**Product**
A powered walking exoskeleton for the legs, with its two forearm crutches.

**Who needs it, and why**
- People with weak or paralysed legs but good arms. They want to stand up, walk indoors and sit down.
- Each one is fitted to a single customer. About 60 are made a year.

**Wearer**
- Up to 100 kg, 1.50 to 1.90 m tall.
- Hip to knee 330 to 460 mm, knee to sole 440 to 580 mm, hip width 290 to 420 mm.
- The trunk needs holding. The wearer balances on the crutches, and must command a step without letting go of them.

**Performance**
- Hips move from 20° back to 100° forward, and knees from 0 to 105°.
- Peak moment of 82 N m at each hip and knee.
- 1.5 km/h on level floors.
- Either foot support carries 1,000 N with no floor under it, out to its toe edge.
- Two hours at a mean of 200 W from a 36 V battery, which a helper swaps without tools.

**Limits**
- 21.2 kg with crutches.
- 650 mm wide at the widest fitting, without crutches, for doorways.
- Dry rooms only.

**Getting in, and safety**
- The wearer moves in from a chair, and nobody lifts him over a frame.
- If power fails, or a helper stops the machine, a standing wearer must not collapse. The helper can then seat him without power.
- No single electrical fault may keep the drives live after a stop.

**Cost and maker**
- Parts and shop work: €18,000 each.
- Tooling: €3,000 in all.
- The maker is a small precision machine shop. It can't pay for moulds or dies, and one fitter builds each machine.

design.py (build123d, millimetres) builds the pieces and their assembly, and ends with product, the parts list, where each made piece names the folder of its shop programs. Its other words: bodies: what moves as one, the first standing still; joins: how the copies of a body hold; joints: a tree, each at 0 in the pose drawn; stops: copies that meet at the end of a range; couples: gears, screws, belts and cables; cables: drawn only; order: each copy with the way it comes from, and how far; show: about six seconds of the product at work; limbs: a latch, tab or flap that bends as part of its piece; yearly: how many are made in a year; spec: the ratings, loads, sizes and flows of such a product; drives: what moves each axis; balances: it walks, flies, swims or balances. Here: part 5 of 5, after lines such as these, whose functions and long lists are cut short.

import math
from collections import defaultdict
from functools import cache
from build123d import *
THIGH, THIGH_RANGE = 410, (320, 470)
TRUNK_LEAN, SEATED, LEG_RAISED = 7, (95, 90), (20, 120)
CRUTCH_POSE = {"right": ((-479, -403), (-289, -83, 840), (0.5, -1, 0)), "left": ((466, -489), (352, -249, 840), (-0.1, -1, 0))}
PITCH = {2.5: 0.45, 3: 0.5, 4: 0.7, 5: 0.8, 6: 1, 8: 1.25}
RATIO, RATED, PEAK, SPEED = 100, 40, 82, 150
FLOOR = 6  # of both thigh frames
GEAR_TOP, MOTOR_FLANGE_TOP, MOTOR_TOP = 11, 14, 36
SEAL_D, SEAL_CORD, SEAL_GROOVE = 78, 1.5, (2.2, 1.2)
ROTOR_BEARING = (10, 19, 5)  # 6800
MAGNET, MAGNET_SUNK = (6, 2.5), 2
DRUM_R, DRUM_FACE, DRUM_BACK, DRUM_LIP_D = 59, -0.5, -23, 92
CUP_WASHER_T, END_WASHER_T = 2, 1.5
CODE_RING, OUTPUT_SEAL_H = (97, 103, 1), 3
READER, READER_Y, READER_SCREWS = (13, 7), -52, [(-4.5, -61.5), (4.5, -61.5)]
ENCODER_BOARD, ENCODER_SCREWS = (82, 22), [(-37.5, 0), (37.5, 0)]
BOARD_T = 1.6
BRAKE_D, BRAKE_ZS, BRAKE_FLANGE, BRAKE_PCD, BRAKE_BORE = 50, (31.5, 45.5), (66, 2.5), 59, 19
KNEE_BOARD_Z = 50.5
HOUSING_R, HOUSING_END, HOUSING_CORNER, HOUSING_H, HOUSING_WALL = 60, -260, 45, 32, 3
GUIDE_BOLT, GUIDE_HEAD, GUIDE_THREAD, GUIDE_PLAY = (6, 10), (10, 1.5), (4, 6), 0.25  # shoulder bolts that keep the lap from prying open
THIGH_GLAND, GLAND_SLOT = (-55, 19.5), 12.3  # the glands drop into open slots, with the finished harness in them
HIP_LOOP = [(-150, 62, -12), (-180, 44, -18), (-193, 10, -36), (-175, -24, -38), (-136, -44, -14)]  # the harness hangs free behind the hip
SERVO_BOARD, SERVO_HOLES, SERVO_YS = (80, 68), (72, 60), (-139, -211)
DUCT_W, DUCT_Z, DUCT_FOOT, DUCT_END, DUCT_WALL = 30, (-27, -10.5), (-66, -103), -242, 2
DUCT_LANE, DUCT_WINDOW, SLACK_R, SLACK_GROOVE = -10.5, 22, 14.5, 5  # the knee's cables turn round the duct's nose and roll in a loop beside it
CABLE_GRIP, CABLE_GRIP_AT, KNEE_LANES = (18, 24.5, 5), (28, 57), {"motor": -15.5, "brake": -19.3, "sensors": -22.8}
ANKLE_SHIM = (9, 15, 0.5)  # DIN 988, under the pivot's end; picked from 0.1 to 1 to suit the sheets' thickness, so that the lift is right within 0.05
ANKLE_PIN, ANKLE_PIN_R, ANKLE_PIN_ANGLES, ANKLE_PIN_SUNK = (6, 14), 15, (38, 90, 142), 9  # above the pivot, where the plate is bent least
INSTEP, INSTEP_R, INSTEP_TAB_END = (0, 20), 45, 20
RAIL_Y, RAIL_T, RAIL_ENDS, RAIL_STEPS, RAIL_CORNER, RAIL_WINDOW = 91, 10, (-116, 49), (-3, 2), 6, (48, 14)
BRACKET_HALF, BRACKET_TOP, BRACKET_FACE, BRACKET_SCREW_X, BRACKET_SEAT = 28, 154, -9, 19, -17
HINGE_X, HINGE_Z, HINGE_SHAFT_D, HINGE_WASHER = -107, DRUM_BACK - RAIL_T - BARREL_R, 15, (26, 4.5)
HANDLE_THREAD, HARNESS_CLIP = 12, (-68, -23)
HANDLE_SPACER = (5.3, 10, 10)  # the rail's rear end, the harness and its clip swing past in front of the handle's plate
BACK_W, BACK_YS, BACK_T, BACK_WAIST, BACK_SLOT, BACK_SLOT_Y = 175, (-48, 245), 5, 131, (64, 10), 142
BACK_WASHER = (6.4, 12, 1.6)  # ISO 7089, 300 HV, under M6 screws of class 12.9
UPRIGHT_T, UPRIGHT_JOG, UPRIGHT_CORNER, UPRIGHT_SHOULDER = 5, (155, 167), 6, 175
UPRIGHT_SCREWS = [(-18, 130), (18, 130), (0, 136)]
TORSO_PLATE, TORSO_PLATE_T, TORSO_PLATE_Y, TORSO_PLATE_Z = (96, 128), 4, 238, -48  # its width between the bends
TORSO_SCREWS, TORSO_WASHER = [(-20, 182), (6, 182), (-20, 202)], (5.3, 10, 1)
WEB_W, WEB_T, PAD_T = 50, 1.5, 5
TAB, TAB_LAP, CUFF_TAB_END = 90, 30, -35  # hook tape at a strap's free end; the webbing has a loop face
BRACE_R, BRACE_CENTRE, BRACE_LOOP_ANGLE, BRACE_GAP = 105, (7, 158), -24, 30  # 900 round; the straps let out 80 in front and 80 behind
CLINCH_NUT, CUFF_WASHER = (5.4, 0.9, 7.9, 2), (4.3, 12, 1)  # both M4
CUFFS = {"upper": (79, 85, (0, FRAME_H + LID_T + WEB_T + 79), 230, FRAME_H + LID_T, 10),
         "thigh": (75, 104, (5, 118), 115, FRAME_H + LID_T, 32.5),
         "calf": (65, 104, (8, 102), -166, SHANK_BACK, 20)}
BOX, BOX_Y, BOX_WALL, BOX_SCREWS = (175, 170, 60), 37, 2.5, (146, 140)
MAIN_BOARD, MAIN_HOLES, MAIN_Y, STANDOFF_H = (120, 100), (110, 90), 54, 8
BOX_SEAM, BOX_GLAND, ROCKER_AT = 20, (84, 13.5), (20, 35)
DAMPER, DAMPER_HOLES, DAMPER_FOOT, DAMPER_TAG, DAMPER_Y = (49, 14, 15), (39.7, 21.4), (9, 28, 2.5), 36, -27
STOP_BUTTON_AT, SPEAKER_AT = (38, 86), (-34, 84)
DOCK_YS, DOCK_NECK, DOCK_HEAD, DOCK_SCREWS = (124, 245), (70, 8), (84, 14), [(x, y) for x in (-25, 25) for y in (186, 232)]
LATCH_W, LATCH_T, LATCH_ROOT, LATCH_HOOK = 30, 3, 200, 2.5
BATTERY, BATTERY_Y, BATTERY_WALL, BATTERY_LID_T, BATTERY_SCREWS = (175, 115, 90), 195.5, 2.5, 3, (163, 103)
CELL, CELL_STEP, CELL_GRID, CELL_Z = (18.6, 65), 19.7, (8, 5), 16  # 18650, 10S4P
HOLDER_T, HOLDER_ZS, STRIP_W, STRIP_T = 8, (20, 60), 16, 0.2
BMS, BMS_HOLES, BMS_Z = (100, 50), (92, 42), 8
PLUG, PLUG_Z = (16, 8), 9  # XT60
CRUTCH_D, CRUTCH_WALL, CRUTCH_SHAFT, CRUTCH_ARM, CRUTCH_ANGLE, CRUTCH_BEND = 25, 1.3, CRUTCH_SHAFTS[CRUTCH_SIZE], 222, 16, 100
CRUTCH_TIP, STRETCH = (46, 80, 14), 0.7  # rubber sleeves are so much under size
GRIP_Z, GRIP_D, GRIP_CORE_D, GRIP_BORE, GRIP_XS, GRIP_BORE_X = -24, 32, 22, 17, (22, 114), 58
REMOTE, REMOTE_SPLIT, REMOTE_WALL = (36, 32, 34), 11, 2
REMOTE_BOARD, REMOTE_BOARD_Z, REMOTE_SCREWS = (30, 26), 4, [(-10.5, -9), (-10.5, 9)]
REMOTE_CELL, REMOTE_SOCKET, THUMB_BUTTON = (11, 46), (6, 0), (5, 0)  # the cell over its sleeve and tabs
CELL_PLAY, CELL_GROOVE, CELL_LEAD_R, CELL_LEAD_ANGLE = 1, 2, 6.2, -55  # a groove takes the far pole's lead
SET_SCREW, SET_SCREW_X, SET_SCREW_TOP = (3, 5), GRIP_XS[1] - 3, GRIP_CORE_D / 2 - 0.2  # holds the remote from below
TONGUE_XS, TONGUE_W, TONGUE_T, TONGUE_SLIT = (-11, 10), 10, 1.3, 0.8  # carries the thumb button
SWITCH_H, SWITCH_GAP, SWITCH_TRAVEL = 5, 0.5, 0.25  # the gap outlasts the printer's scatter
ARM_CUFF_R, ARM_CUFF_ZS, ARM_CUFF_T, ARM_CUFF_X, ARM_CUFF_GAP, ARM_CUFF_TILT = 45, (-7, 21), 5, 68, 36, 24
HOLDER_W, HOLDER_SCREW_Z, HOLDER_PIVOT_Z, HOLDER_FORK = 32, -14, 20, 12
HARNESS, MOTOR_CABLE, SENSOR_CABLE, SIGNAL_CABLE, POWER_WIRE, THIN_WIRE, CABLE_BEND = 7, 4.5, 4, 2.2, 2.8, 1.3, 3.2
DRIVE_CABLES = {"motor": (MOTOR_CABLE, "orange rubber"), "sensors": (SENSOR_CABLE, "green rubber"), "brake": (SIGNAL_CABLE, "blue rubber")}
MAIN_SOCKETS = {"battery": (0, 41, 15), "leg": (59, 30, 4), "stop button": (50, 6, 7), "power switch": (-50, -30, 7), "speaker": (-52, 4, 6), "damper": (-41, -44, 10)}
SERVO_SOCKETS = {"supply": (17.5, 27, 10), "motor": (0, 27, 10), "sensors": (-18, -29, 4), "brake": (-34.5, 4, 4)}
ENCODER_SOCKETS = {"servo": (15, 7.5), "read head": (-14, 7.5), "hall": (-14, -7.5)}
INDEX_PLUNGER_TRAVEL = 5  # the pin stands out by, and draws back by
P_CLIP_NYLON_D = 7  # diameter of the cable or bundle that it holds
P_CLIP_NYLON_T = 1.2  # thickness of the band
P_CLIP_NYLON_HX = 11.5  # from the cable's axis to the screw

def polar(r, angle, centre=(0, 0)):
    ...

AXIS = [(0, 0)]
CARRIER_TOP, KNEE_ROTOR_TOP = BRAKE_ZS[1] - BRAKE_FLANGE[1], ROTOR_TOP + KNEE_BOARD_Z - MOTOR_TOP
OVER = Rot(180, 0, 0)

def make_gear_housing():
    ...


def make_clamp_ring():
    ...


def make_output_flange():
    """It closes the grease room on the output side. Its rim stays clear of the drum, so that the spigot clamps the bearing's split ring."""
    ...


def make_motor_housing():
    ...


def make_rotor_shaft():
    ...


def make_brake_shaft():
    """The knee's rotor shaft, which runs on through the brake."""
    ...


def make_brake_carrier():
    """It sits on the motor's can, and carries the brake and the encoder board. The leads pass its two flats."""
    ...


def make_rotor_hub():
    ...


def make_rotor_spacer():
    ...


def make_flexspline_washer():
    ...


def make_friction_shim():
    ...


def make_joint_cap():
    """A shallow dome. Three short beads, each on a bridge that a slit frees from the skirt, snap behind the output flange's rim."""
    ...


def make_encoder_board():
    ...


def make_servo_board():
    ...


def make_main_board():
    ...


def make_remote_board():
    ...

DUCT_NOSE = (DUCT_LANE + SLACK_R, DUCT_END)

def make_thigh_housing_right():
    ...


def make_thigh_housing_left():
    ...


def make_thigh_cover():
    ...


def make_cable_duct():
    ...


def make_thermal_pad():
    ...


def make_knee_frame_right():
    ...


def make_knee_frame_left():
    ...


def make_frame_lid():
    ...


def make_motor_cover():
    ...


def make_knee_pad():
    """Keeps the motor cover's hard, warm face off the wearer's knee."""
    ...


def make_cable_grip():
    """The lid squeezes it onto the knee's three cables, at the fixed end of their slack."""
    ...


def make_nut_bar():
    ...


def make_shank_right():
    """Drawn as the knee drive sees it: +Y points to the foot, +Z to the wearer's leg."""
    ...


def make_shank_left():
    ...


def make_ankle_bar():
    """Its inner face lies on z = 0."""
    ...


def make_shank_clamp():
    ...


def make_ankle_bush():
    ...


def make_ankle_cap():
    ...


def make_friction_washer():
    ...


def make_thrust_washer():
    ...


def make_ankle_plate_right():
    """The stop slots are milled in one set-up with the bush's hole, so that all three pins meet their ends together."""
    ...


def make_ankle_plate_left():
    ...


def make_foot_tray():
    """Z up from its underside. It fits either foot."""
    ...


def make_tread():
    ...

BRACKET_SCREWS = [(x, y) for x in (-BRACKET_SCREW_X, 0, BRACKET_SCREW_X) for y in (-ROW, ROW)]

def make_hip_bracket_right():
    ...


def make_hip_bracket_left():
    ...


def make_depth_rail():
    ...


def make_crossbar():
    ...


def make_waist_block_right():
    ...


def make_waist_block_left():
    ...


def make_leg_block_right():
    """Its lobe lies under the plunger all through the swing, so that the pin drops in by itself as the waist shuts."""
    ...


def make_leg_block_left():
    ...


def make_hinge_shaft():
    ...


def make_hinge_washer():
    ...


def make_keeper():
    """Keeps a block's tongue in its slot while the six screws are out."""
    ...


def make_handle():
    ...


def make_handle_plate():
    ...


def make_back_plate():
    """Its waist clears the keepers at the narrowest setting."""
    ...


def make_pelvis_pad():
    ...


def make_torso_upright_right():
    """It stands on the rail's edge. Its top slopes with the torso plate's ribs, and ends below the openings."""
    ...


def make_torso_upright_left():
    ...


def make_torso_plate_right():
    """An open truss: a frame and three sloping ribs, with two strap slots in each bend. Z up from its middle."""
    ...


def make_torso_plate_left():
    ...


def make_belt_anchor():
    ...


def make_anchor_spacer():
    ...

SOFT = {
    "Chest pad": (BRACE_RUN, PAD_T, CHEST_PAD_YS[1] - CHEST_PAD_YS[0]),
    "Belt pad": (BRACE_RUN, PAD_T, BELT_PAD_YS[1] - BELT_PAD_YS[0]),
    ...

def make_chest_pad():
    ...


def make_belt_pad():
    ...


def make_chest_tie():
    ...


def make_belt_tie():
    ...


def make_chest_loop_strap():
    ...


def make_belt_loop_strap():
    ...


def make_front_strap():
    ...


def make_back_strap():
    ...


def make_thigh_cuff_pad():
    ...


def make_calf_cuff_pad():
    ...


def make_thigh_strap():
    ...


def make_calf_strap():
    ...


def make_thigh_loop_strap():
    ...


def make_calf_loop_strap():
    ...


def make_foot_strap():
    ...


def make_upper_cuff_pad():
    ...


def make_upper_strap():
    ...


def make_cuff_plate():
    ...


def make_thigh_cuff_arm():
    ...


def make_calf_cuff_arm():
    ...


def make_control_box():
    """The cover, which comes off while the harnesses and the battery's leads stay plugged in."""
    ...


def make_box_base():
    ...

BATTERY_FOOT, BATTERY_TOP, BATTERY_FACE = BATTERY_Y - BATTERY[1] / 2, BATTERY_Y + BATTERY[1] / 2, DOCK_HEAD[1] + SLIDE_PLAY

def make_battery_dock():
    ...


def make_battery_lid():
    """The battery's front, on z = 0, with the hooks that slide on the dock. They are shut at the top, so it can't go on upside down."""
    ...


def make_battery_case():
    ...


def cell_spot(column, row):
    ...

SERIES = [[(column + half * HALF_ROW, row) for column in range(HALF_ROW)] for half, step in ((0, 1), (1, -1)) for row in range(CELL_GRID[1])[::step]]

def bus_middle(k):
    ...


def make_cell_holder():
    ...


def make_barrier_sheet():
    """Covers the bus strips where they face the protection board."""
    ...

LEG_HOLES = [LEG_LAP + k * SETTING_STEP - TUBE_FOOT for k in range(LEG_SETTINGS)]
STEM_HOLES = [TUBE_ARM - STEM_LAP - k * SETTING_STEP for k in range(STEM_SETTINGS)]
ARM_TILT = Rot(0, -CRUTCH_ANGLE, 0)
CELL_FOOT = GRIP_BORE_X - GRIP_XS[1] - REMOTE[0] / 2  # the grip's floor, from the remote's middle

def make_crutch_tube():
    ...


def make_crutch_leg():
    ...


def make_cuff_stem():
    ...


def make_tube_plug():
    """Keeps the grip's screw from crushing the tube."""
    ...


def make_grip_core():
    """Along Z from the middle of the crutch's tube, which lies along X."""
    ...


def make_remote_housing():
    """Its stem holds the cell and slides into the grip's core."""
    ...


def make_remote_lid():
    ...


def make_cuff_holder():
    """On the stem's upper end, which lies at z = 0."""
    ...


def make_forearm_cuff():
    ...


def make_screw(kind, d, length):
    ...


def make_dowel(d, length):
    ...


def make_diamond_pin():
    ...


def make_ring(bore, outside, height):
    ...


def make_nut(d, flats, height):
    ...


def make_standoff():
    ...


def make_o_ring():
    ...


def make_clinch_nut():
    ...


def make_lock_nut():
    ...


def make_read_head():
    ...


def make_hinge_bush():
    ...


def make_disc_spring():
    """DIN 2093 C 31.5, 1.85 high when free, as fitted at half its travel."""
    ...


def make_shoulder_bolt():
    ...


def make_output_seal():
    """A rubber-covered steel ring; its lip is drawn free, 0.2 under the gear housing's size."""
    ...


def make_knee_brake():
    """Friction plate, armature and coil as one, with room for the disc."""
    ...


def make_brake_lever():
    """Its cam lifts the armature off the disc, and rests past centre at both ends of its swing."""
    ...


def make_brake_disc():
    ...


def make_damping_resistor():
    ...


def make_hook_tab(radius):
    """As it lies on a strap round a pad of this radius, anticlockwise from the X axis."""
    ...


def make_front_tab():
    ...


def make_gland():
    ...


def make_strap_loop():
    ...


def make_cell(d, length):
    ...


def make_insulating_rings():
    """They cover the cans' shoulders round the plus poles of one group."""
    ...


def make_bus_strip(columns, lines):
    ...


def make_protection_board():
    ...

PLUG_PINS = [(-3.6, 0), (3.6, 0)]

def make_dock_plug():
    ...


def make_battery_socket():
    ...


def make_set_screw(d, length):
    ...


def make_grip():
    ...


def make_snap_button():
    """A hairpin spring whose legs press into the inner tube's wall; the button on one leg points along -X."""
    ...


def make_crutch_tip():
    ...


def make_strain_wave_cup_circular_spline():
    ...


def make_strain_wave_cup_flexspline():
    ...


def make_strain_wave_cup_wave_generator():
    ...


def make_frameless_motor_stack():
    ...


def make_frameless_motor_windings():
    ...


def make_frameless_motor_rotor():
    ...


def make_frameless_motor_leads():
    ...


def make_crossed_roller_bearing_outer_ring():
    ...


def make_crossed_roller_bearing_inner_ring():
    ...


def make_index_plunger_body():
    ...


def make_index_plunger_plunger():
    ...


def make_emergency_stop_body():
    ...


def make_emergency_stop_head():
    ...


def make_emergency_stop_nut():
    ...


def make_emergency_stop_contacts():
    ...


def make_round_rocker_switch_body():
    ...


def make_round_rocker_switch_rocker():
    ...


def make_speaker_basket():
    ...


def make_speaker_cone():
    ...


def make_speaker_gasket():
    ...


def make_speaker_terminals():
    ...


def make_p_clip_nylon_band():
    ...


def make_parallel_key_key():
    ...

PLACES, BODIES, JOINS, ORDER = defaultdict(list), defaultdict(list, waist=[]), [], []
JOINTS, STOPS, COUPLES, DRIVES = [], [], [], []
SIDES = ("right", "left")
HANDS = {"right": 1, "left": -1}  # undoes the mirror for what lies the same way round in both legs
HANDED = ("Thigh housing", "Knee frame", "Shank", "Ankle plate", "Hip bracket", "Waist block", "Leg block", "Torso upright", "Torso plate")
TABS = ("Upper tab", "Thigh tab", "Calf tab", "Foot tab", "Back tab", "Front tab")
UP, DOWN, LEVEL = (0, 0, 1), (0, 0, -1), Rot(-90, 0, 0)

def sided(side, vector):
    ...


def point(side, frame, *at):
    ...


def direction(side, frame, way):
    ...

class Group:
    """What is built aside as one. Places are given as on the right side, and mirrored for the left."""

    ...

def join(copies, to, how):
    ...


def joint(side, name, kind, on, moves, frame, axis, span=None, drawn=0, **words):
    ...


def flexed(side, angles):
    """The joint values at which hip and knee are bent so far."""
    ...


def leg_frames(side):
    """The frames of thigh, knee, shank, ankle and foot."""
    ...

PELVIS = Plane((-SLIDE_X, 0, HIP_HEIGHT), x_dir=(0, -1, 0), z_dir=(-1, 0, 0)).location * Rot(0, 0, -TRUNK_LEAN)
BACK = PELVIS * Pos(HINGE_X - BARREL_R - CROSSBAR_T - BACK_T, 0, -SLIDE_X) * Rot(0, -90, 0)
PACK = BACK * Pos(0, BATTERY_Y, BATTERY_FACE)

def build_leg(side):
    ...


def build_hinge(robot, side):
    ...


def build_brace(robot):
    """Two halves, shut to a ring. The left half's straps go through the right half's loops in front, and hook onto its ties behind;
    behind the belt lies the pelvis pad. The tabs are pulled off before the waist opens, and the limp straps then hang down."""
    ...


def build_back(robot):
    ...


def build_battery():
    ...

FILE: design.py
def crutch_frame(side):
    """As on the right side; the tip's rim touches the floor."""
    tip, through, grip = (Vector(sided(side, Vector(v))) for v in CRUTCH_POSE[side])
    shaft = (through - tip).normalized()
    tip += Vector(0, 0, CRUTCH_TIP[0] / 2 * math.hypot(shaft.X, shaft.Y))
    return Plane(tip + shaft * (CRUTCH_SHAFT + CRUTCH_TIP[2]), x_dir=grip - shaft * grip.dot(shaft), z_dir=shaft).location


def remote_frame(side):
    return crutch_frame(side) * Pos(GRIP_XS[1] + REMOTE[0] / 2, 0, GRIP_Z)


def telescope(crutch, piece, body, place, tube):
    """The button snaps into the inner tube, and is held down while that slides into the crutch's tube."""
    slider = Group(f"{crutch.side} {piece.lower()}", crutch.side)
    inner = slider.put(piece, body, place)
    button = slider.put("Snap button", body, place, UP, 70)
    crutch.take(slider, place, DOWN, 220)
    join(button, inner, "snap")
    join(button, tube, "snap")
    return inner


def build_crutch(side):
    frame, head, body = crutch_frame(side), remote_frame(side), f"{side} crutch"
    crutch, grip, top = Group(body, side), frame * Pos(0, 0, GRIP_Z) * Rot(0, 90, 0), frame * ARM_TILT * Pos(0, 0, CRUTCH_ARM)
    tube = crutch.put("Crutch tube", body, frame)
    join(crutch.put("Tube plug", body, frame * Pos(0, 0, GRIP_Z), DOWN, CRUTCH_SHAFT), tube, "glue")
    leg = telescope(crutch, "Crutch leg", body, frame * Pos(0, 0, LEG_HOLES[-1]), tube)
    telescope(crutch, "Cuff stem", body, frame * ARM_TILT * Pos(0, 0, STEM_HOLES[-1]) * OVER, tube)
    join(crutch.put("Crutch tip", body, frame * Pos(0, 0, -CRUTCH_SHAFT - CRUTCH_TIP[2]), DOWN, 80), leg, "press")
    core = crutch.put("Grip core", body, grip)
    crutch.pattern("Button screw M6x40", body, grip, AXIS, -CRUTCH_D / 2, -1)
    join(crutch.put("Grip", body, grip, UP, 100), core, "press")
    crutch.put("Cuff holder", body, top)
    crutch.put("Forearm cuff", body, top * Pos(0, 0, HOLDER_PIVOT_Z) * Rot(0, ARM_CUFF_TILT, 0))  # it tilts stiffly on its bolt, and is drawn fixed
    bolts = [(0, HOLDER_SCREW_Z), (0, HOLDER_PIVOT_Z)]
    crutch.pattern("Button screw M5x40", body, top * Plane.XZ.location, bolts, HOLDER_W / 2)
    crutch.pattern("Lock nut M5", body, top * Plane.XZ.location, bolts, -HOLDER_W / 2, -1, 10)
    remote = Group(f"{side} remote", side)
    remote.put("Remote housing", body, head)
    remote.put("Remote cell", body, grip * Pos(0, 0, GRIP_BORE_X), DOWN)
    remote.put("Remote board", body, head * Pos(0, 0, REMOTE_BOARD_Z))
    remote.put("Remote lid", body, head)
    remote.pattern("Tapping screw 2.2x9.5", body, head, REMOTE_SCREWS, REMOTE_BOARD_Z - 2, -1, 30)
    crutch.take(remote, grip, UP)
    crutch.pattern("Set screw M3x5", body, grip * Plane.YZ.location, [(0, SET_SCREW_X)], SET_SCREW_TOP, 1, 12)
    return crutch


def build_robot():
    robot = Group("robot")
    build_back(robot)
    for side in SIDES:
        build_hinge(robot, side)
    for side in SIDES:
        leg = build_leg(side)
        body = f"{side} pelvis side"
        robot.side = side
        robot.take(leg, PELVIS, (0, -1, 0), 200)
        robot.pattern("Cap screw M5x16", body, PELVIS * Pos(0, RAIL_Y), BRACKET_SCREWS, BRACKET_SEAT)
        robot.put("Torso upright", body, PELVIS, DOWN)
        robot.pattern("Button screw M5x12", body, PELVIS, UPRIGHT_SCREWS, DRUM_BACK - UPRIGHT_T, -1)
        robot.put("Torso plate", body, PELVIS * Pos(0, TORSO_PLATE_Y) * LEVEL, (0, -1, 0))
        robot.pattern("Washer M5", body, PELVIS, TORSO_SCREWS, TORSO_PLATE_Z + TORSO_PLATE_T, 1, 10)
        robot.pattern("Button screw M5x10", body, PELVIS, TORSO_SCREWS, TORSO_PLATE_Z + TORSO_PLATE_T + TORSO_WASHER[2])
    build_brace(robot)
    robot.take(build_battery(), PACK, (0, 1, 0), 135)
    for side in SIDES:
        robot.take(build_crutch(side), PELVIS, UP, 200)
        joint(side, f"{side} crutch", "slide", "waist", f"{side} crutch", crutch_frame(side), direction(side, PELVIS, UP), (0, 650), loose=True)
    ORDER.extend(robot.steps)


def rounded(corners, radius):
    start, run = corners[0], []
    for before, corner, after in zip(corners, corners[1:], corners[2:]):
        a, b = (corner - before).normalized(), (after - corner).normalized()
        reach = radius * math.tan(math.radians(a.get_angle(b)) / 2)
        run += [Edge.make_line(start, corner - a * reach), Edge.make_tangent_arc(corner - a * reach, a, corner + b * reach)]
        start = corner + b * reach
    return Wire([*run, Edge.make_line(start, corners[-1])])


def cable(side, d, finish, *stretches):
    """Each stretch is a body, its frame, and the corners that the cable rounds there."""
    spots = [(body, (frame * Pos(*at)).position) for body, frame, run in stretches for at in run]
    path = rounded([at for _, at in spots], CABLE_BEND * d)
    steps = math.ceil(path.length / max(1.5 * d, 3))
    points = [path @ (k / steps) for k in range(steps + 1)]
    nearest = [min(range(steps + 1), key=lambda k: (points[k] - at).length) for _, at in spots]
    body = lambda k: min(zip(spots, nearest), key=lambda pair: abs(pair[1] - k))[0][0]
    return {"d": d, "finish": finish, "through": [[body(k), sided(side, at)] for k, at in enumerate(points)]}


def u_turn(centre, angles, z):
    return [(*polar(SLACK_R / math.cos(math.pi / 8), a, centre), z) for a in angles]

def leg_cables(side):
    thigh, lower = leg_frames(side)[:2]
    hip_body, upper_body, lower_body = (f"{side} {name}" for name in ("pelvis side", "upper thigh", "lower thigh"))
    in_thigh, in_frame, in_knee = (lambda *spots, body=body, frame=frame: (body, frame, [(HANDS[side] * x, y, z) for x, y, z in spots])
                                   for body, frame in ((upper_body, thigh), (lower_body, lower), (lower_body, lower * OVER)))
    (servo, _), (head, _), (hall, _) = (ENCODER_SOCKETS[name] for name in ("servo", "read head", "hall"))
    edge, over = ENCODER_BOARD[1] / 2, HOUSING_H + 3
    phases, halls, reader = (-5, -29, MOTOR_TOP + 0.4), (0, 30, MOTOR_TOP), (0, READER_Y, FLOOR + 2)

    def socket(board, name, way=1):
        across, along, height = SERVO_SOCKETS[name]
        return way * across, SERVO_YS[board] + along, FLOOR + BOARD_T + height

    def down_to(board, name):
        return [(*socket(board, name)[:2], over), socket(board, name)]

    def from_knee(kind, start, rise, *onward):
        """Through the grip, over a loop that rolls half as far as the thigh slides, round the duct's nose and up the duct."""
        z, top = KNEE_LANES[kind], (THIGH + THIGH_RANGE[1]) / 2 + DUCT_END
        return cable(side, *DRIVE_CABLES[kind], in_knee(*start),
                     in_frame((DUCT_LANE + 4 * SLACK_R, CABLE_GRIP_AT[1], z), *u_turn((DUCT_LANE + 3 * SLACK_R, top), (22.5, 67.5, 112.5, 157.5), z)),
                     in_thigh(*u_turn(DUCT_NOSE, (-22.5, -67.5, -112.5, -157.5), z), (DUCT_LANE, rise[0], z), (DUCT_LANE, *rise), *onward, *down_to(1, kind)))

    low, high, plug, across = MOTOR_TOP - 2, MOTOR_TOP + 1.4, KNEE_BOARD_Z - 2, -CABLE_GRIP_AT[1]
    hip = [cable(side, *DRIVE_CABLES["motor"], in_thigh(phases, (-5, -48, high), (0, -75, over), *down_to(0, "motor"))),
           cable(side, *DRIVE_CABLES["sensors"], in_thigh((servo, -edge, low), (servo - 3, -25, high), (2, -48, high), (13.5, -125, over), *down_to(0, "sensors"))),
           cable(side, SIGNAL_CABLE, "grey rubber", in_thigh(halls, (hall + 2, 21, 37), (hall, edge, low))),
           cable(side, SIGNAL_CABLE, "grey rubber", in_thigh(reader, (0, READER_Y, 16), (head + 2, -47, 26), (head, -44, high), (head, -24, high), (head, -edge, low)))]
    knee = [from_knee("motor", [phases, (-5, -42, phases[2]), (-5, across, -KNEE_LANES["motor"])], (-88, 22), (DUCT_LANE, -126, 22), (6, -152, 29)),
            from_knee("brake", [(1, -BRAKE_FLANGE[0] / 2, CARRIER_TOP + 1.3), (1, -50, CARRIER_TOP + 1.3), (1, across, -KNEE_LANES["brake"])], (-82, 26.3), (DUCT_LANE, -188, 26.3)),
            from_knee("sensors", [(servo, -edge, plug), (5, -40, plug), (5, across, -KNEE_LANES["sensors"])], (-76, 30), (DUCT_LANE, -205, 30)),
            cable(side, SIGNAL_CABLE, "grey rubber", in_knee(halls, (0, 42.5, MOTOR_TOP + 3), (hall + 2, 40, plug + 0.5), (hall, edge, plug))),
            cable(side, SIGNAL_CABLE, "grey rubber", in_knee(reader, (head, READER_Y + 2, 14), (head, -42, plug), (head, -edge, plug)))]

    # The harness needs 230 from the box to its clip for the widest hips, and 290 from there to the thigh for a fully bent hip.
    (gland_y, gland_z), (box_y, box_z) = THIGH_GLAND, BOX_GLAND
    inlet, outlet, second = socket(0, "supply", -1), socket(0, "supply"), socket(1, "supply")
    link = [outlet, (*outlet[:2], over + 1), (*second[:2], over + 1), second]
    links = [cable(side, MOTOR_CABLE, "black rubber", (upper_body, thigh, [(x + beside, y, z) for x, y, z in link])) for beside in (0, MOTOR_CABLE + 0.2)]
    x, y, z = HARNESS_CLIP[0], RAIL_Y + HARNESS_CLIP[1] - P_CLIP_NYLON_HX, DRUM_BACK + P_CLIP_NYLON_D / 2 + P_CLIP_NYLON_T
    return [cable(side, HARNESS, "black rubber", ("waist", BACK, [(MAIN_SOCKETS["leg"][0], box_y, box_z), (138, box_y, box_z)]),
                  (hip_body, PELVIS, [(HINGE_X - 38, y - 52, HINGE_Z - 26), (HINGE_X + 12, y - 52, HINGE_Z - 14), (x + 28, y - 22, z - 38), (x + 28, y, z), (x - 22, y, z)]),
                  (upper_body, thigh, [*HIP_LOOP, (-94, gland_y, gland_z), (inlet[0] - 6, gland_y, gland_z), (inlet[0], inlet[1] + 18, HOUSING_H - 4), inlet])),
            *links, *hip, *knee]


def box_cables():
    def lead(d, finish, name, shift, height, *spots):
        x, y, top = MAIN_SOCKETS[name]
        return cable("right", d, finish, ("waist", BACK, [*spots, (x + shift, MAIN_Y + y, height), (x + shift, MAIN_Y + y, STANDOFF_H + BOARD_T + top)]))

    def looped(finish, name, shift, far, heights, *spots):
        """With a loop long enough to lay the cover beside its base."""
        return lead(THIN_WIRE, finish, name, shift, heights[1], *spots, *[(*far, z) for z in heights])

    leads, plug = [], BATTERY_FACE + PLUG_Z
    for way, finish in ((1, "red rubber"), (-1, "black rubber")):
        (stop_x, stop_y), (speaker_x, speaker_y), pin, tag = STOP_BUTTON_AT, SPEAKER_AT, way * PLUG_PINS[1][0], way * (2 - DAMPER_TAG)
        leads += [lead(POWER_WIRE, finish, "battery", pin, 44, (pin, BATTERY_FOOT - 12, plug), (pin, BATTERY_FOOT - 24, plug), (pin, BATTERY_FOOT - 24, 44)),
                  lead(POWER_WIRE, finish, "damper", -2.5 * way, 36, (tag, DAMPER_Y, DAMPER[2] / 2 + 1.5), (tag, DAMPER_Y, 36)),
                  *[looped(finish, "stop button", 2.5 * block - 1.25 * way, (16 + 3 * block - 1.5 * way, -5), (42, 26), (stop_x + 4.4 * block, stop_y + 6.7 * way, BOX[2] - 33)) for block in (-1, 1)],
                  looped(finish, "power switch", -1.25 * way, (8, ROCKER_AT[0] + 3.5 * way), (40, 26 + way), (21 - BOX[0] / 2, ROCKER_AT[0] + 3.5 * way, ROCKER_AT[1])),
                  looped(finish, "speaker", way, (speaker_x - 14 + 1.6 * way, -5), (44, 31), *[(speaker_x + 1.6 * way, speaker_y - 11.25, z) for z in (BOX[2] - 6.8, 44)])]
    return leads


def battery_cables():
    """Both poles go through the protection board, which has a lead to each group of cells."""
    edge, top, under, leads = BMS[1] / 2 - 2, BMS_Z + BOARD_T, CELL_Z - STRIP_T, []
    lead = lambda d, finish, *spots: leads.append(cable("right", d, finish, ("battery", PACK, spots)))
    for way, finish in ((1, "red rubber"), (-1, "black rubber")):
        lead(POWER_WIRE, finish, (way * 30, cell_spot(0, 0)[1], under), (way * 30, -edge, top))
        lead(POWER_WIRE, finish, (way * PLUG_PINS[1][0], -edge, top), (way * PLUG_PINS[1][0], 12 - BATTERY[1] / 2, PLUG_Z))
    for k in range(1, len(SERIES)):
        x, y = bus_middle(k)
        way, y = math.copysign(1, x), y + 4
        beside, end = way * (BATTERY[0] / 2 - 6), (way * (BMS[0] / 2 - 3), y / 3, top)
        over = [(way * 66, y, CELL_Z + CELL[1] + STRIP_T), (beside, y, CELL_Z + CELL[1] + 4), (beside, y, top + 2)] if k % 2 else [(way * 66, y, under)]
        lead(THIN_WIRE, "white rubber", *over, end)
    return leads


def remote_cables(side):
    y, z = polar(CELL_LEAD_R, CELL_LEAD_ANGLE)
    runs = {"red rubber": [(CELL_FOOT + REMOTE_CELL[1], -1, 0), (-10, -1, 0)], "black rubber": [(CELL_FOOT + 1, y, z), (-10, y, z)]}
    return [cable(side, THIN_WIRE, finish, (f"{side} crutch", remote_frame(side), [(x, HANDS[side] * y, z) for x, y, z in (*run, (REMOTE_SOCKET[0] - 2, math.copysign(0.7, run[0][1]), REMOTE_BOARD_Z - 1.5))]))
            for finish, run in runs.items()]


CABLES = box_cables() + battery_cables() + [lead for side in SIDES for lead in leg_cables(side) + remote_cables(side)]

build_robot()

if __name__ == "__main__":
    def copies(name, piece):
        return [place * piece for place in PLACES[name]]

    assembly = Compound(children=[
        *copies("Crossbar", make_crossbar()),  # Crossbar
        *copies("Back plate", make_back_plate()),  # Back plate
        *copies("Washer M6", make_ring(*BACK_WASHER)),  # Washer M6
        *copies("Cap screw M6x16", make_screw("Cap", 6, 16)),  # Cap screw M6x16
        *copies("Handle spacer", make_ring(*HANDLE_SPACER)),  # Handle spacer
        *copies("Handle plate", make_handle_plate()),  # Handle plate
        *copies("Handle", make_handle()),  # Handle
        *copies("Cap screw M5x30", make_screw("Cap", 5, 30)),  # Cap screw M5x30
        *copies("Countersunk screw M5x16", make_screw("Countersunk", 5, 16)),  # Countersunk screw M5x16
        *copies("Standoff", make_standoff()),  # Standoff
        *copies("Main board", make_main_board()),  # Main board
        *copies("Button screw M3x6", make_screw("Button", 3, 6)),  # Button screw M3x6
        *copies("Damping resistor", make_damping_resistor()),  # Damping resistor
        *copies("Box base", make_box_base()),  # Box base
        *copies("Control box", make_control_box()),  # Control box
        *copies("Speaker basket", make_speaker_basket()),  # Speaker basket
        *copies("Speaker cone", make_speaker_cone()),  # Speaker cone
        *copies("Speaker terminals", make_speaker_terminals()),  # Speaker terminals
        *copies("Speaker gasket", make_speaker_gasket()),  # Speaker gasket
        *copies("Emergency stop body", make_emergency_stop_body()),  # Emergency stop body
        *copies("Emergency stop head", make_emergency_stop_head()),  # Emergency stop head
        *copies("Emergency stop nut", make_emergency_stop_nut()),  # Emergency stop nut
        *copies("Emergency stop contacts", make_emergency_stop_contacts()),  # Emergency stop contacts
        *copies("Power switch body", make_round_rocker_switch_body()),  # Power switch body
        *copies("Power switch rocker", make_round_rocker_switch_rocker()),  # Power switch rocker
        *copies("Cable gland", make_gland()),  # Cable gland
        *copies("Gland nut", make_nut(12, 18, 6)),  # Gland nut
        *copies("Cap screw M4x8", make_screw("Cap", 4, 8)),  # Cap screw M4x8
        *copies("Cap screw M4x30", make_screw("Cap", 4, 30)),  # Cap screw M4x30
        *copies("Battery dock", make_battery_dock()),  # Battery dock
        *copies("Dock plug", make_dock_plug()),  # Dock plug
        *copies("Pelvis pad", make_pelvis_pad()),  # Pelvis pad
        *copies("Waist block right", make_waist_block_right()),  # Waist block right
        *copies("Cap screw M5x20", make_screw("Cap", 5, 20)),  # Cap screw M5x20
        *copies("Keeper", make_keeper()),  # Keeper
        *copies("Button screw M4x20", make_screw("Button", 4, 20)),  # Button screw M4x20
        *copies("Dowel 4x16", make_dowel(4, 16)),  # Dowel 4x16
        *copies("Leg block right", make_leg_block_right()),  # Leg block right
        *copies("Hinge bush", make_hinge_bush()),  # Hinge bush
        *copies("Depth rail", make_depth_rail()),  # Depth rail
        *copies("Belt anchor", make_belt_anchor()),  # Belt anchor
        *copies("Anchor spacer", make_anchor_spacer()),  # Anchor spacer
        *copies("Button screw M5x25", make_screw("Button", 5, 25)),  # Button screw M5x25
        *copies("Harness clip", make_p_clip_nylon_band()),  # Harness clip
        *copies("Button screw M4x10", make_screw("Button", 4, 10)),  # Button screw M4x10
        *copies("Hinge shaft", make_hinge_shaft()),  # Hinge shaft
        *copies("Hinge washer", make_hinge_washer()),  # Hinge washer
        *copies("Countersunk screw M6x16", make_screw("Countersunk", 6, 16)),  # Countersunk screw M6x16
        *copies("Index plunger body", make_index_plunger_body()),  # Index plunger body
        *copies("Index plunger pin", make_index_plunger_plunger()),  # Index plunger pin
        *copies("Waist block left", make_waist_block_left()),  # Waist block left
        *copies("Leg block left", make_leg_block_left()),  # Leg block left
        *copies("Thigh housing right", make_thigh_housing_right()),  # Thigh housing right
        *copies("Dowel 5x10", make_dowel(5, 10)),  # Dowel 5x10
        *copies("Output encoder head", make_read_head()),  # Output encoder head
        *copies("Button screw M2.5x6", make_screw("Button", 2.5, 6)),  # Button screw M2.5x6
        *copies("Gear housing", make_gear_housing()),  # Gear housing
        *copies("Hip bracket right", make_hip_bracket_right()),  # Hip bracket right
        *copies("Output encoder ring", make_ring(*CODE_RING)),  # Output encoder ring
        *copies("Crossed roller outer ring", make_crossed_roller_bearing_outer_ring()),  # Crossed roller outer ring
        *copies("Crossed roller inner ring", make_crossed_roller_bearing_inner_ring()),  # Crossed roller inner ring
        *copies("Output seal", make_output_seal()),  # Output seal
        *copies("Clamp ring", make_clamp_ring()),  # Clamp ring
        *copies("Circular spline", make_strain_wave_cup_circular_spline()),  # Circular spline
        *copies("Cap screw M3x30", make_screw("Cap", 3, 30)),  # Cap screw M3x30
        *copies("Output flange", make_output_flange()),  # Output flange
        *copies("Cap screw M3x10", make_screw("Cap", 3, 10)),  # Cap screw M3x10
        *copies("Friction shim", make_friction_shim()),  # Friction shim
        *copies("Flexspline", make_strain_wave_cup_flexspline()),  # Flexspline
        *copies("Flexspline washer", make_flexspline_washer()),  # Flexspline washer
        *copies("Cap screw M3x12", make_screw("Cap", 3, 12)),  # Cap screw M3x12
        *copies("Motor housing", make_motor_housing()),  # Motor housing
        *copies("Rotor bearing outer ring", make_ring(13, *ROTOR_BEARING[1:])),  # Rotor bearing outer ring
        *copies("Rotor bearing inner ring", make_ring(ROTOR_BEARING[0], 12.9, ROTOR_BEARING[2])),  # Rotor bearing inner ring
        *copies("Motor stator", make_frameless_motor_stack()),  # Motor stator
        *copies("Motor windings", make_frameless_motor_windings()),  # Motor windings
        *copies("Motor leads", make_frameless_motor_leads()),  # Motor leads
        *copies("Rotor shaft", make_rotor_shaft()),  # Rotor shaft
        *copies("Rotor hub", make_rotor_hub()),  # Rotor hub
        *copies("Motor rotor", make_frameless_motor_rotor()),  # Motor rotor
        *copies("Encoder magnet", make_ring(0, *MAGNET)),  # Encoder magnet
        *copies("Rotor spacer", make_rotor_spacer()),  # Rotor spacer
        *copies("Key", make_parallel_key_key()),  # Key
        *copies("Wave generator", make_strain_wave_cup_wave_generator()),  # Wave generator
        *copies("Shaft end washer", make_ring(3.2, 13, END_WASHER_T)),  # Shaft end washer
        *copies("Button screw M3x8", make_screw("Button", 3, 8)),  # Button screw M3x8
        *copies("O-ring", make_o_ring()),  # O-ring
        *copies("Cap screw M4x14", make_screw("Cap", 4, 14)),  # Cap screw M4x14
        *copies("Encoder board", make_encoder_board()),  # Encoder board
        *copies("Hip cap", make_joint_cap()),  # Hip cap
        *copies("Cable duct", make_cable_duct()),  # Cable duct
        *copies("Tapping screw 2.9x13", make_screw("Tapping", 2.9, 13)),  # Tapping screw 2.9x13
        *copies("Thermal pad", make_thermal_pad()),  # Thermal pad
        *copies("Servo board", make_servo_board()),  # Servo board
        *copies("Knee frame right", make_knee_frame_right()),  # Knee frame right
        *copies("Shank right", make_shank_right()),  # Shank right
        *copies("Brake shaft", make_brake_shaft()),  # Brake shaft
        *copies("Brake carrier", make_brake_carrier()),  # Brake carrier
        *copies("Button screw M2.5x12", make_screw("Button", 2.5, 12)),  # Button screw M2.5x12
        *copies("Knee brake", make_knee_brake()),  # Knee brake
        *copies("Brake disc", make_brake_disc()),  # Brake disc
        *copies("Brake lever", make_brake_lever()),  # Brake lever
        *copies("Knee cap", make_joint_cap()),  # Knee cap
        *copies("Nut bar", make_nut_bar()),  # Nut bar
        *copies("Button screw M6x16", make_screw("Button", 6, 16)),  # Button screw M6x16
        *copies("Shoulder bolt", make_shoulder_bolt()),  # Shoulder bolt
        *copies("Thigh cover", make_thigh_cover()),  # Thigh cover
        *copies("Insert M3x5", make_ring(3, 4, -5)),  # Insert M3x5
        *copies("Cable grip", make_cable_grip()),  # Cable grip
        *copies("Frame lid", make_frame_lid()),  # Frame lid
        *copies("Clinch nut", make_clinch_nut()),  # Clinch nut
        *copies("Motor cover", make_motor_cover()),  # Motor cover
        *copies("Knee pad", make_knee_pad()),  # Knee pad
        *copies("Button screw M3x10", make_screw("Button", 3, 10)),  # Button screw M3x10
        *copies("Ankle bar", make_ankle_bar()),  # Ankle bar
        *copies("Dowel 6x14", make_dowel(*ANKLE_PIN)),  # Dowel 6x14
        *copies("Diamond pin 5x10", make_diamond_pin()),  # Diamond pin 5x10
        *copies("Ankle bush", make_ankle_bush()),  # Ankle bush
        *copies("Friction washer", make_friction_washer()),  # Friction washer
        *copies("Ankle plate right", make_ankle_plate_right()),  # Ankle plate right
        *copies("Thrust washer", make_thrust_washer()),  # Thrust washer
        *copies("Disc spring", make_disc_spring()),  # Disc spring
        *copies("Ankle cap", make_ankle_cap()),  # Ankle cap
        *copies("Ankle shim", make_ring(*ANKLE_SHIM)),  # Ankle shim
        *copies("Button screw M8x25", make_screw("Button", 8, 25)),  # Button screw M8x25
        *copies("Foot tray", make_foot_tray()),  # Foot tray
        *copies("Button screw M6x10", make_screw("Button", 6, 10)),  # Button screw M6x10
        *copies("Tread", make_tread()),  # Tread
        *copies("Foot strap", make_foot_strap()),  # Foot strap
        *copies("Foot tab", make_hook_tab(INSTEP_R)),  # Foot tab
        *copies("Shank clamp", make_shank_clamp()),  # Shank clamp
        *copies("Cap screw M6x22", make_screw("Cap", 6, 22)),  # Cap screw M6x22
        *copies("Thigh cuff arm", make_thigh_cuff_arm()),  # Thigh cuff arm
        *copies("Button screw M4x16", make_screw("Button", 4, 16)),  # Button screw M4x16
        *copies("Cuff plate", make_cuff_plate()),  # Cuff plate
        *copies("Countersunk screw M3x10", make_screw("Countersunk", 3, 10)),  # Countersunk screw M3x10
        *copies("Thigh cuff pad", make_thigh_cuff_pad()),  # Thigh cuff pad
        *copies("Strap loop", make_strap_loop()),  # Strap loop
        *copies("Thigh loop strap", make_thigh_loop_strap()),  # Thigh loop strap
        *copies("Thigh strap", make_thigh_strap()),  # Thigh strap
        *copies("Thigh tab", make_hook_tab(CUFFS["thigh"][0])),  # Thigh tab
        *copies("Calf cuff arm", make_calf_cuff_arm()),  # Calf cuff arm
        *copies("Calf cuff pad", make_calf_cuff_pad()),  # Calf cuff pad
        *copies("Calf loop strap", make_calf_loop_strap()),  # Calf loop strap
        *copies("Calf strap", make_calf_strap()),  # Calf strap
        *copies("Calf tab", make_hook_tab(CUFFS["calf"][0])),  # Calf tab
        *copies("Upper strap", make_upper_strap()),  # Upper strap
        *copies("Upper tab", make_hook_tab(CUFFS["upper"][0])),  # Upper tab
        *copies("Upper cuff pad", make_upper_cuff_pad()),  # Upper cuff pad
        *copies("Large washer M4", make_ring(*CUFF_WASHER)),  # Large washer M4
        *copies("Button screw M4x8", make_screw("Button", 4, 8)),  # Button screw M4x8
        *copies("Cap screw M5x16", make_screw("Cap", 5, 16)),  # Cap screw M5x16
        *copies("Torso upright right", make_torso_upright_right()),  # Torso upright right
        *copies("Torso upright left", make_torso_upright_left()),  # Torso upright left
        *copies("Button screw M5x12", make_screw("Button", 5, 12)),  # Button screw M5x12
        *copies("Torso plate right", make_torso_plate_right()),  # Torso plate right
        *copies("Torso plate left", make_torso_plate_left()),  # Torso plate left
        *copies("Washer M5", make_ring(*TORSO_WASHER)),  # Washer M5
        *copies("Button screw M5x10", make_screw("Button", 5, 10)),  # Button screw M5x10
        *copies("Thigh housing left", make_thigh_housing_left()),  # Thigh housing left
        *copies("Hip bracket left", make_hip_bracket_left()),  # Hip bracket left
        *copies("Knee frame left", make_knee_frame_left()),  # Knee frame left
        *copies("Shank left", make_shank_left()),  # Shank left
        *copies("Ankle plate left", make_ankle_plate_left()),  # Ankle plate left
        *copies("Chest pad", make_chest_pad()),  # Chest pad
        *copies("Belt pad", make_belt_pad()),  # Belt pad
        *copies("Chest tie", make_chest_tie()),  # Chest tie
        *copies("Belt tie", make_belt_tie()),  # Belt tie
        *copies("Chest loop strap", make_chest_loop_strap()),  # Chest loop strap
        *copies("Front strap", make_front_strap()),  # Front strap
        *copies("Front tab", make_front_tab()),  # Front tab
        *copies("Back strap", make_back_strap()),  # Back strap
        *copies("Back tab", make_hook_tab(BRACE_R)),  # Back tab
        *copies("Belt loop strap", make_belt_loop_strap()),  # Belt loop strap
        *copies("Cell holder", make_cell_holder()),  # Cell holder
        *copies("Cell", make_cell(*CELL)),  # Cell
        *copies("Insulating rings", make_insulating_rings()),  # Insulating rings
        *copies("Bus strip 4x1", make_bus_strip(4, 1)),  # Bus strip 4x1
        *copies("Bus strip 4x2", make_bus_strip(4, 2)),  # Bus strip 4x2
        *copies("Bus strip 8x1", make_bus_strip(8, 1)),  # Bus strip 8x1
        *copies("Barrier sheet", make_barrier_sheet()),  # Barrier sheet
        *copies("Battery case", make_battery_case()),  # Battery case
        *copies("Battery socket", make_battery_socket()),  # Battery socket
        *copies("Battery lid", make_battery_lid()),  # Battery lid
        *copies("Battery protection board", make_protection_board()),  # Battery protection board
        *copies("Tapping screw 2.9x8", make_screw("Tapping", 2.9, 8)),  # Tapping screw 2.9x8
        *copies("Crutch tube", make_crutch_tube()),  # Crutch tube
        *copies("Tube plug", make_tube_plug()),  # Tube plug
        *copies("Crutch leg", make_crutch_leg()),  # Crutch leg
        *copies("Cuff stem", make_cuff_stem()),  # Cuff stem
        *copies("Snap button", make_snap_button()),  # Snap button
        *copies("Crutch tip", make_crutch_tip()),  # Crutch tip
        *copies("Grip core", make_grip_core()),  # Grip core
        *copies("Button screw M6x40", make_screw("Button", 6, 40)),  # Button screw M6x40
        *copies("Grip", make_grip()),  # Grip
        *copies("Cuff holder", make_cuff_holder()),  # Cuff holder
        *copies("Forearm cuff", make_forearm_cuff()),  # Forearm cuff
        *copies("Button screw M5x40", make_screw("Button", 5, 40)),  # Button screw M5x40
        *copies("Lock nut M5", make_lock_nut()),  # Lock nut M5
        *copies("Remote housing", make_remote_housing()),  # Remote housing
        *copies("Remote board", make_remote_board()),  # Remote board
        *copies("Remote lid", make_remote_lid()),  # Remote lid
        *copies("Tapping screw 2.2x9.5", make_screw("Tapping", 2.2, 9.5)),  # Tapping screw 2.2x9.5
        *copies("Remote cell", make_cell(*REMOTE_CELL)),  # Remote cell
        *copies("Set screw M3x5", make_set_screw(*SET_SCREW)),  # Set screw M3x5
    ])


BLACK, WHITE, CLOTH = "black anodised", "#f2f3f5 paint", "#161618 fabric"
MADE = {
    ("aluminium 7075-T6", BLACK): ["Crossbar", "Back plate", "Depth rail", "Ankle bar", "Handle plate", "Shank clamp", "Belt anchor", "Anchor spacer",
                                   *[f"{name} {side}" for name in HANDED if name != "Ankle plate" for side in SIDES]],
    ("aluminium 7075-T6", "anodised aluminium"): ["Gear housing", "Clamp ring", "Output flange", "Motor housing", "Rotor hub", "Brake carrier"],
    ("aluminium 6061-T6", BLACK): ["Foot tray", "Crutch tube", "Crutch leg", "Cuff stem", "Frame lid", "Keeper", "Cuff plate", "Hinge washer", "Thigh cuff arm", "Calf cuff arm"],
    ("aluminium 6061-T6", "anodised aluminium"): ["Grip core", "Tube plug"],
    ("aluminium 6061-T4", BLACK): ["Handle"],
    ("aluminium 5052-H32", BLACK): [f"Torso upright {side}" for side in SIDES],
    ("aluminium 5052-H32", "anodised aluminium"): [f"Torso plate {side}" for side in SIDES],
    ("stainless steel 303", "stainless steel"): ["Rotor shaft", "Brake shaft", "Rotor spacer"],
    ("stainless steel 304", "stainless steel"): ["Flexspline washer"],
    ("alloy steel 42CrMo4", "nickel"): ["Hinge shaft", "Ankle cap", "Nut bar"],  # from quenched and tempered stock
    ("stainless spring steel 301", "stainless steel"): [f"Ankle plate {side}" for side in SIDES],
    ("phosphor bronze", "bronze"): ["Friction washer", "Thrust washer", "Ankle bush"],
    ("PA12", WHITE): ["Thigh cover", "Knee cap"],
    ("PA12", "black paint"): ["Hip cap", "Motor cover", "Control box", "Box base", "Battery case", "Battery lid"],  # a flame-retardant grade round cells and boards
    ("PA12", "black plastic"): ["Cable duct", "Battery dock", "Cell holder", "Remote housing", "Remote lid", "Cuff holder", "Forearm cuff"],
    ("rubber", "black rubber"): ["Tread", "Cable grip"],
    ("silicone", "#8fa3b8 rubber"): ["Thermal pad"],
    ("foam", "black foam"): ["Pelvis pad", "Knee pad"],
    ("PET", "white plastic"): ["Barrier sheet"],
    ("fabric", CLOTH): [name for name in SOFT if name.endswith("pad")],  # foam between two layers of cloth
    ("fabric", "#2a2a2e fabric"): [name for name in SOFT if not name.endswith("pad")],
    ("FR4", "green"): ["Main board", "Servo board", "Encoder board", "Remote board"],
}
SCREW_STANDARDS = {"Cap": "ISO4762", "Button": "ISO7380", "Countersunk": "ISO10642", "Set": "ISO4026", "Tapping": "TAPPING"}
BRIGHT_SCREWS = {**dict.fromkeys(("Button screw M5x10", "Button screw M5x25", "Button screw M6x10", "Button screw M6x16"), "stainless steel"), "Button screw M8x25": "zinc steel"}


def thread(male, d, pitch, z0, z1):
    return {"male": male, "d": d, "pitch": pitch, "from": [0, 0, z0], "to": [0, 0, z1]}


def unit(name, parts):
    """The parts of a bought unit: material, finish, grams and threads of each."""
    return {piece: {"bought": name, "material": material, "finish": finish, "grams": grams, **({"threads": threads} if threads else {})} for piece, (material, finish, grams, *threads) in parts.items()}


# Screws in metal go in with medium thread lock, and those of the length and width settings have a nylon patch
# Dowels are pressed into reamed holes with retaining compound
PIECES = {
    **{name: {"folder": "joint_cap" if name in ("Knee cap", "Hip cap") else name.lower().replace(" ", "_"), "material": material, "finish": finish} for (material, finish), names in MADE.items() for name in names},
    **{name: {"bought": f"{SCREW_STANDARDS[name.split()[0]]} {name.split()[-1]}", "finish": BRIGHT_SCREWS.get(name, "blackened steel")} for name in PLACES if " screw " in name},
    **{name: {"bought": "hardened dowel pin {} m6 x {}, steel, ISO 8734".format(*name.split()[-1].split("x")), "material": "bearing steel 100Cr6", "finish": "ground steel"}
       for name in PLACES if name.startswith("Dowel")},
    "Clinch nut": {"bought": "CLINCH M4"},
    "Rotor bearing inner ring": {"bought": "BEARING 6800"},
    "Rotor bearing outer ring": {"bought": "BEARING 6800"},
    "O-ring": {"bought": f"ORING {SEAL_D}x{SEAL_CORD}"},
    "Encoder magnet": {"bought": "MAGNET 6x2.5"},
    "Insert M3x5": {"bought": "INSERT M3x5"},
    "Washer M5": {"bought": "ISO7089 M5", "finish": "stainless steel"},
    "Washer M6": {"bought": "ISO7089 M6", "finish": "blackened steel"},
    "Lock nut M5": {"bought": "ISO7040 M5", "finish": "blackened steel"},
    "Cable gland": {"bought": "GLAND M12", "finish": "black plastic"},
    "Gland nut": {"bought": "ISO4035 M12x1.5"},
    **unit("lithium-ion cell 18650, 3.6 V 3.5 Ah, 8 A, 13 A peak", {"Cell": ("nickel-plated steel", "#3f7f5f plastic", 49)}),
    **unit("self-adhesive fish paper insulating rings for 18650 cells, strip of four", {"Insulating rings": ("vulcanised fibre paper", "#3f7f5f paper", 0.3)}),
    **unit("lithium cell CR10450, 3 V, with leads and plug", {"Remote cell": ("nickel-plated steel", "#3050a0 plastic", 9)}),
    **unit("strain wave reducer, cup component set 20, 100 to 1, 40 N m", {
        "Circular spline": ("cast iron", "grey steel", 130), "Flexspline": ("alloy steel", "bright steel", 56), "Wave generator": ("bearing steel", "bright steel", 84)}),
    **unit("frameless torque motor 70 x 10, bore 40, 0.75 N m, Hall sensors and winding thermistor, leads laid flat", {
        "Motor stator": ("laminated silicon steel", "steel", 89.2), "Motor windings": ("copper, potted", "copper", 102.9),
        "Motor rotor": ("steel ring with neodymium magnets", "nickel", 71.6), "Motor leads": ("copper wire in ptfe, glass-epoxy board", "green", 2.88)}),
    **unit("crossed roller bearing 70 x 100 x 13, split outer ring, 27.7 kN", {
        "Crossed roller outer ring": ("bearing steel", "ground steel", 199.7), "Crossed roller inner ring": ("bearing steel", "ground steel", 150.3)}),
    **unit("absolute magnetic encoder, ring 103 x 97 and read head, 3.3 V, SPI", {"Output encoder ring": ("stainless steel", "dark grey steel", 9), "Output encoder head": ("potted aluminium", "black", 3)}),
    **unit("slim rotary shaft seal 80 x 92 x 3, springless lip, nbr", {"Output seal": ("nbr rubber", "black rubber", 8)}),
    **unit("slim spring-applied brake 0.8 N m, 24 V 7 W, bore 9, 50 x 14, flange 66, with latching hand release", {
        "Knee brake": ("mild steel S235", "zinc steel", 160), "Brake disc": ("steel hub, aluminium disc with linings", "black linings", 18), "Brake lever": ("mild steel S235", "zinc steel", 8)}),
    **unit("aluminium-housed wirewound resistor 0.68 ohm, 50 W", {"Damping resistor": ("aluminium", "gold anodised", 32)}),

    **unit("low-head shoulder screw 6 x 10, M4 x 6, 12.9", {
        "Shoulder bolt": ("alloy steel", "blackened steel", 3.6, thread(True, GUIDE_THREAD[0], PITCH[GUIDE_THREAD[0]], -GUIDE_BOLT[1], -GUIDE_BOLT[1] - GUIDE_THREAD[1]))}),
    **{name: {"bought": f"sew-on hook tape {WEB_W} x {TAB}, {name.lower()}", "material": "fabric", "finish": "#2a2a2e fabric", "grams": 2} for name in TABS},
    **unit("hardened diamond locating pin, shank 5 m6 x 6, head 4.95 x 4", {"Diamond pin 5x10": ("bearing steel 100Cr6", "ground steel", 1.3)}),
    **unit("parallel key DIN6885 A 3 x 3 x 10, steel C45", {"Key": ("steel C45", "bright steel", 0.7)}),
    **unit("diamond-coated friction shim for strain wave cup 20, 0.15 thick", {"Friction shim": ("nickel-plated steel", "nickel", 0.6)}),
    **unit("shaft end washer 3.2 x 13 x 1.5", {"Shaft end washer": ("steel", "zinc steel", 1.5)}),
    **unit("shim ring DIN 988, bore 9, 15 across, picked 0.1 to 1 thick", {"Ankle shim": ("steel", "bright steel", 0.4)}),
    **unit("large washer ISO 7093 M4", {"Large washer M4": ("steel", "blackened steel", 0.8)}),
    **unit("disc spring DIN 2093 C, 31.5 x 16.3 x 0.8, 594 N at half its travel", {"Disc spring": ("spring steel 51CrV4", "dark grey steel", 3.6)}),
    **unit("flanged composite bush 15 x 17 x 12, flange 23", {"Hinge bush": ("steel, bronze and ptfe", "tin", 6)}),
    **unit("index plunger M10x1, pin 5, travel 5, no rest position", {
        "Index plunger body": ("zinc steel", "zinc steel", 10, thread(True, 10, 1, -1, -17)), "Index plunger pin": ("steel pin, blackened, with a pa6 knob", "black", 10)}),
    **unit("rectangular strap loop for 50 mm webbing", {"Strap loop": ("steel", "blackened steel", 7)}),
    **unit("hexagon standoff M3 x 8, male-female", {"Standoff": ("brass", "nickel", 1.6, thread(True, 3, 0.5, 0, -BACK_T), thread(False, 3, 0.5, STANDOFF_H, 2))}),
    **unit("emergency stop button 16 mm, 30 mm head, twist release, 2 NC", {
        "Emergency stop body": ("pa6", "black plastic", 5, thread(True, 16, 1, -9.5, -0.5)), "Emergency stop head": ("pa6", "red plastic", 6),
        "Emergency stop nut": ("pa6", "grey plastic", 1.5, thread(False, 16, 1, -5.9, -2)), "Emergency stop contacts": ("pa6", "grey plastic", 5)}),
    **unit("round rocker switch, hole 20, on-off, 6 A 250 V", {"Power switch body": ("pa6", "black plastic", 4.1), "Power switch rocker": ("pc", "black plastic", 1.6)}),
    **unit("small loudspeaker 36 x 5.5, 8 ohm, 0.5 W", {
        "Speaker basket": ("zinc steel", "zinc steel", 8.5), "Speaker cone": ("paper or polyester film", "black", 0.26),
        "Speaker gasket": ("grey board", "grey", 0.15), "Speaker terminals": ("epoxy board with solder pads", "green", 0.06)}),
    **unit("lithium protection board 10S, 40 A, 60 A peak, with balancer, fuse and thermistor", {"Battery protection board": ("FR4", "green", 45)}),
    **unit("XT60 connector pair, keyed, 30 A, 60 A peak", {"Dock plug": ("pa6 and brass", "yellow plastic", 4), "Battery socket": ("pa6 and brass", "yellow plastic", 4)}),
    **{name: {"bought": f"nickel-plated copper bus strip 0.2 mm for {name.split()[-1]} cells", "material": "nickel-plated copper", "finish": "nickel"} for name in PLACES if name.startswith("Bus strip")},
    **unit("nylon P-clip 7 mm, 10 wide, M4, black", {"Harness clip": ("pa6", "black plastic", 0.7)}),
    **unit("round spacer 10 x 5.3 x 10", {"Handle spacer": ("aluminium", BLACK, 1.5)}),
    **unit("snap button clip for 22 mm tube, single 7.8 mm button, hairpin spring 8 x 0.5", {"Snap button": ("spring steel", "blackened steel", 5)}),
    **unit("crutch ferrule for 22 mm tube", {"Crutch tip": ("rubber", "black rubber", 60)}),
    **unit("lock-on handle grip for 22 mm tube, 92 long", {"Grip": ("rubber", "black rubber", 35)}),
}
for name in ("Speaker cone", "Harness clip", "Snap button"):
    PIECES[name]["flexible"] = True


def pose(right, left, seconds, **more):
    moves = flexed("right", right) | flexed("left", left)
    return {"move": moves | {f"{side} {name.replace('_', ' ')}": value for name, value in more.items() for side in SIDES}, "seconds": seconds}


product = {
    "name": "FREE Walk powered lower-limb walking exoskeleton",
    "yearly": 60,
    "pieces": PIECES,
    "bodies": BODIES,
    "joins": JOINS,
    "joints": JOINTS,
    "stops": STOPS,
    "couples": COUPLES,
    "drives": DRIVES,
    "balances": True,  # it walks, but the wearer keeps the balance with the crutches
    "limbs": [{"name": "battery latch", "of": "Battery dock-1", "box": [[-LATCH_W / 2 - 1, LATCH_ROOT + 1, 0], [LATCH_W / 2 + 1, BATTERY_TOP + 20, 20]],
               "at": point("right", BACK, 0, LATCH_ROOT, DOCK_HEAD[1] - LATCH_T / 2), "axis": direction("right", BACK, (-1, 0, 0)), "range": [0, 4]},
              *[{"name": f"{side} thumb button", "of": f"Remote lid-{k}",
                 "box": [[TONGUE_XS[0], -(TONGUE_W + TONGUE_SLIT) / 2, REMOTE_BOARD_Z + 2 * BOARD_T], [TONGUE_XS[1] + TONGUE_SLIT / 2, (TONGUE_W + TONGUE_SLIT) / 2, REMOTE[2]]],
                 "at": point(side, remote_frame(side), TONGUE_XS[0], 0, (REMOTE[2] - TONGUE_T) / 2), "axis": [v * way for v in direction(side, remote_frame(side), (0, 1, 0))],
                 "range": [0, round(math.degrees((SWITCH_GAP + SWITCH_TRAVEL) / (THUMB_BUTTON[0] - TONGUE_XS[0])), 1)]}
                for k, side, way in zip((1, 2), SIDES, (1, -1))]],
    # Rails. 36 V, 22 A rated and 44 A at peak: battery (10S4P, 14 Ah), its protection board, XT60 dock, 30 A fuse on the main board.
    #   Each leg and the damper have a 15 A fuse of their own. The peaks last under a second (a joint's whole range at full speed), which these blade fuses carry.
    #   Drive rail, 36 V, 11 A rated and 22 A at peak to each leg: through two MOSFET switches in series on the main board. The gate current of each
    #   passes its own contact of the stop button; they ramp the rail up at about 2 A, and the controller proves both before each start.
    #   When that rail drops (stop button, power off, fuse, reset, a broken harness) springs close both knee brakes. The main board then puts it
    #   on the damping resistor, which the back plate cools: the hips' motors brake through their bridges' diodes. There is no fan.
    #   To seat the wearer without power, a helper frees each knee by the lever under its motor cover. The controller proves both brakes before each start.
    #   12 V, 0.5 A, and from it 3.3 V, 1 A for the logic and 3.3 V, 0.5 A for the amplifier: converters on the main board, behind the power switch and a 1 A fuse.
    #   12 V and 3.3 V, 0.5 A each: converters on each servo board.
    #   3 V, 20 mA: a lithium cell in each crutch's grip feeds its thumb button's radio.
    # Each leg's harness brings the drive rail and CAN to the hip's servo board, and two four-core link cables take both on to the knee's:
    # three 0.75 mm2 cores and three 8.5 A contacts a pole.
    # Each motor (5.5 A, 11 A at peak) hangs on its servo board's bridge by the orange cable, with two contacts a phase. Its Hall sensors, thermistor and output
    # read head plug into the encoder board, which reads the rotor's magnet and has a thermistor under the cover; the green cable takes all to the servo board.
    # At 100 C in a winding or 41 C under a cover the controller warns, takes no further step and only lets the wearer sit down.
    # Each knee brake (24 V, 0.3 A) hangs by the blue cable on a pulsed output of its servo board, which lifts it at 24 V and holds it at 12 V, 1.8 W.
    # The stop button has four leads to a socket on the main board; power switch, loudspeaker and damping resistor have two each.
    # Cables end at the boards' keyed sockets, without their plugs
    "cables": CABLES,
    "order": ORDER,
    "show": [{"move": {f"{side} crutch": 300 for side in SIDES}, "seconds": 0.4},
             pose((32, 60), (7, 3), 0.6), pose((23, 9), (-3, 0), 0.6), pose((7, 3), (32, 60), 0.6), pose((-3, 0), (23, 9), 0.6),
             pose(SEATED, SEATED, 1.2, latch=INDEX_PLUNGER_TRAVEL), pose(SEATED, SEATED, 0.6, waist_hinge=22), pose(SEATED, SEATED, 0.6, waist_hinge=0),
             pose((-3, 0), (23, 9), 1.2, latch=0)],
    "spec": {"grams": 21200,
             "volts": 36, "watts": 200, "run_hours": 2,
             "loads": [{"on": "Foot tray-1", "newtons": 1000, "way": [0, 0, -1]}, *[{"joint": f"right {name}", "newton_metres": PEAK} for name in ("hip", "knee")]]},  # a wearer of 100 kg
}
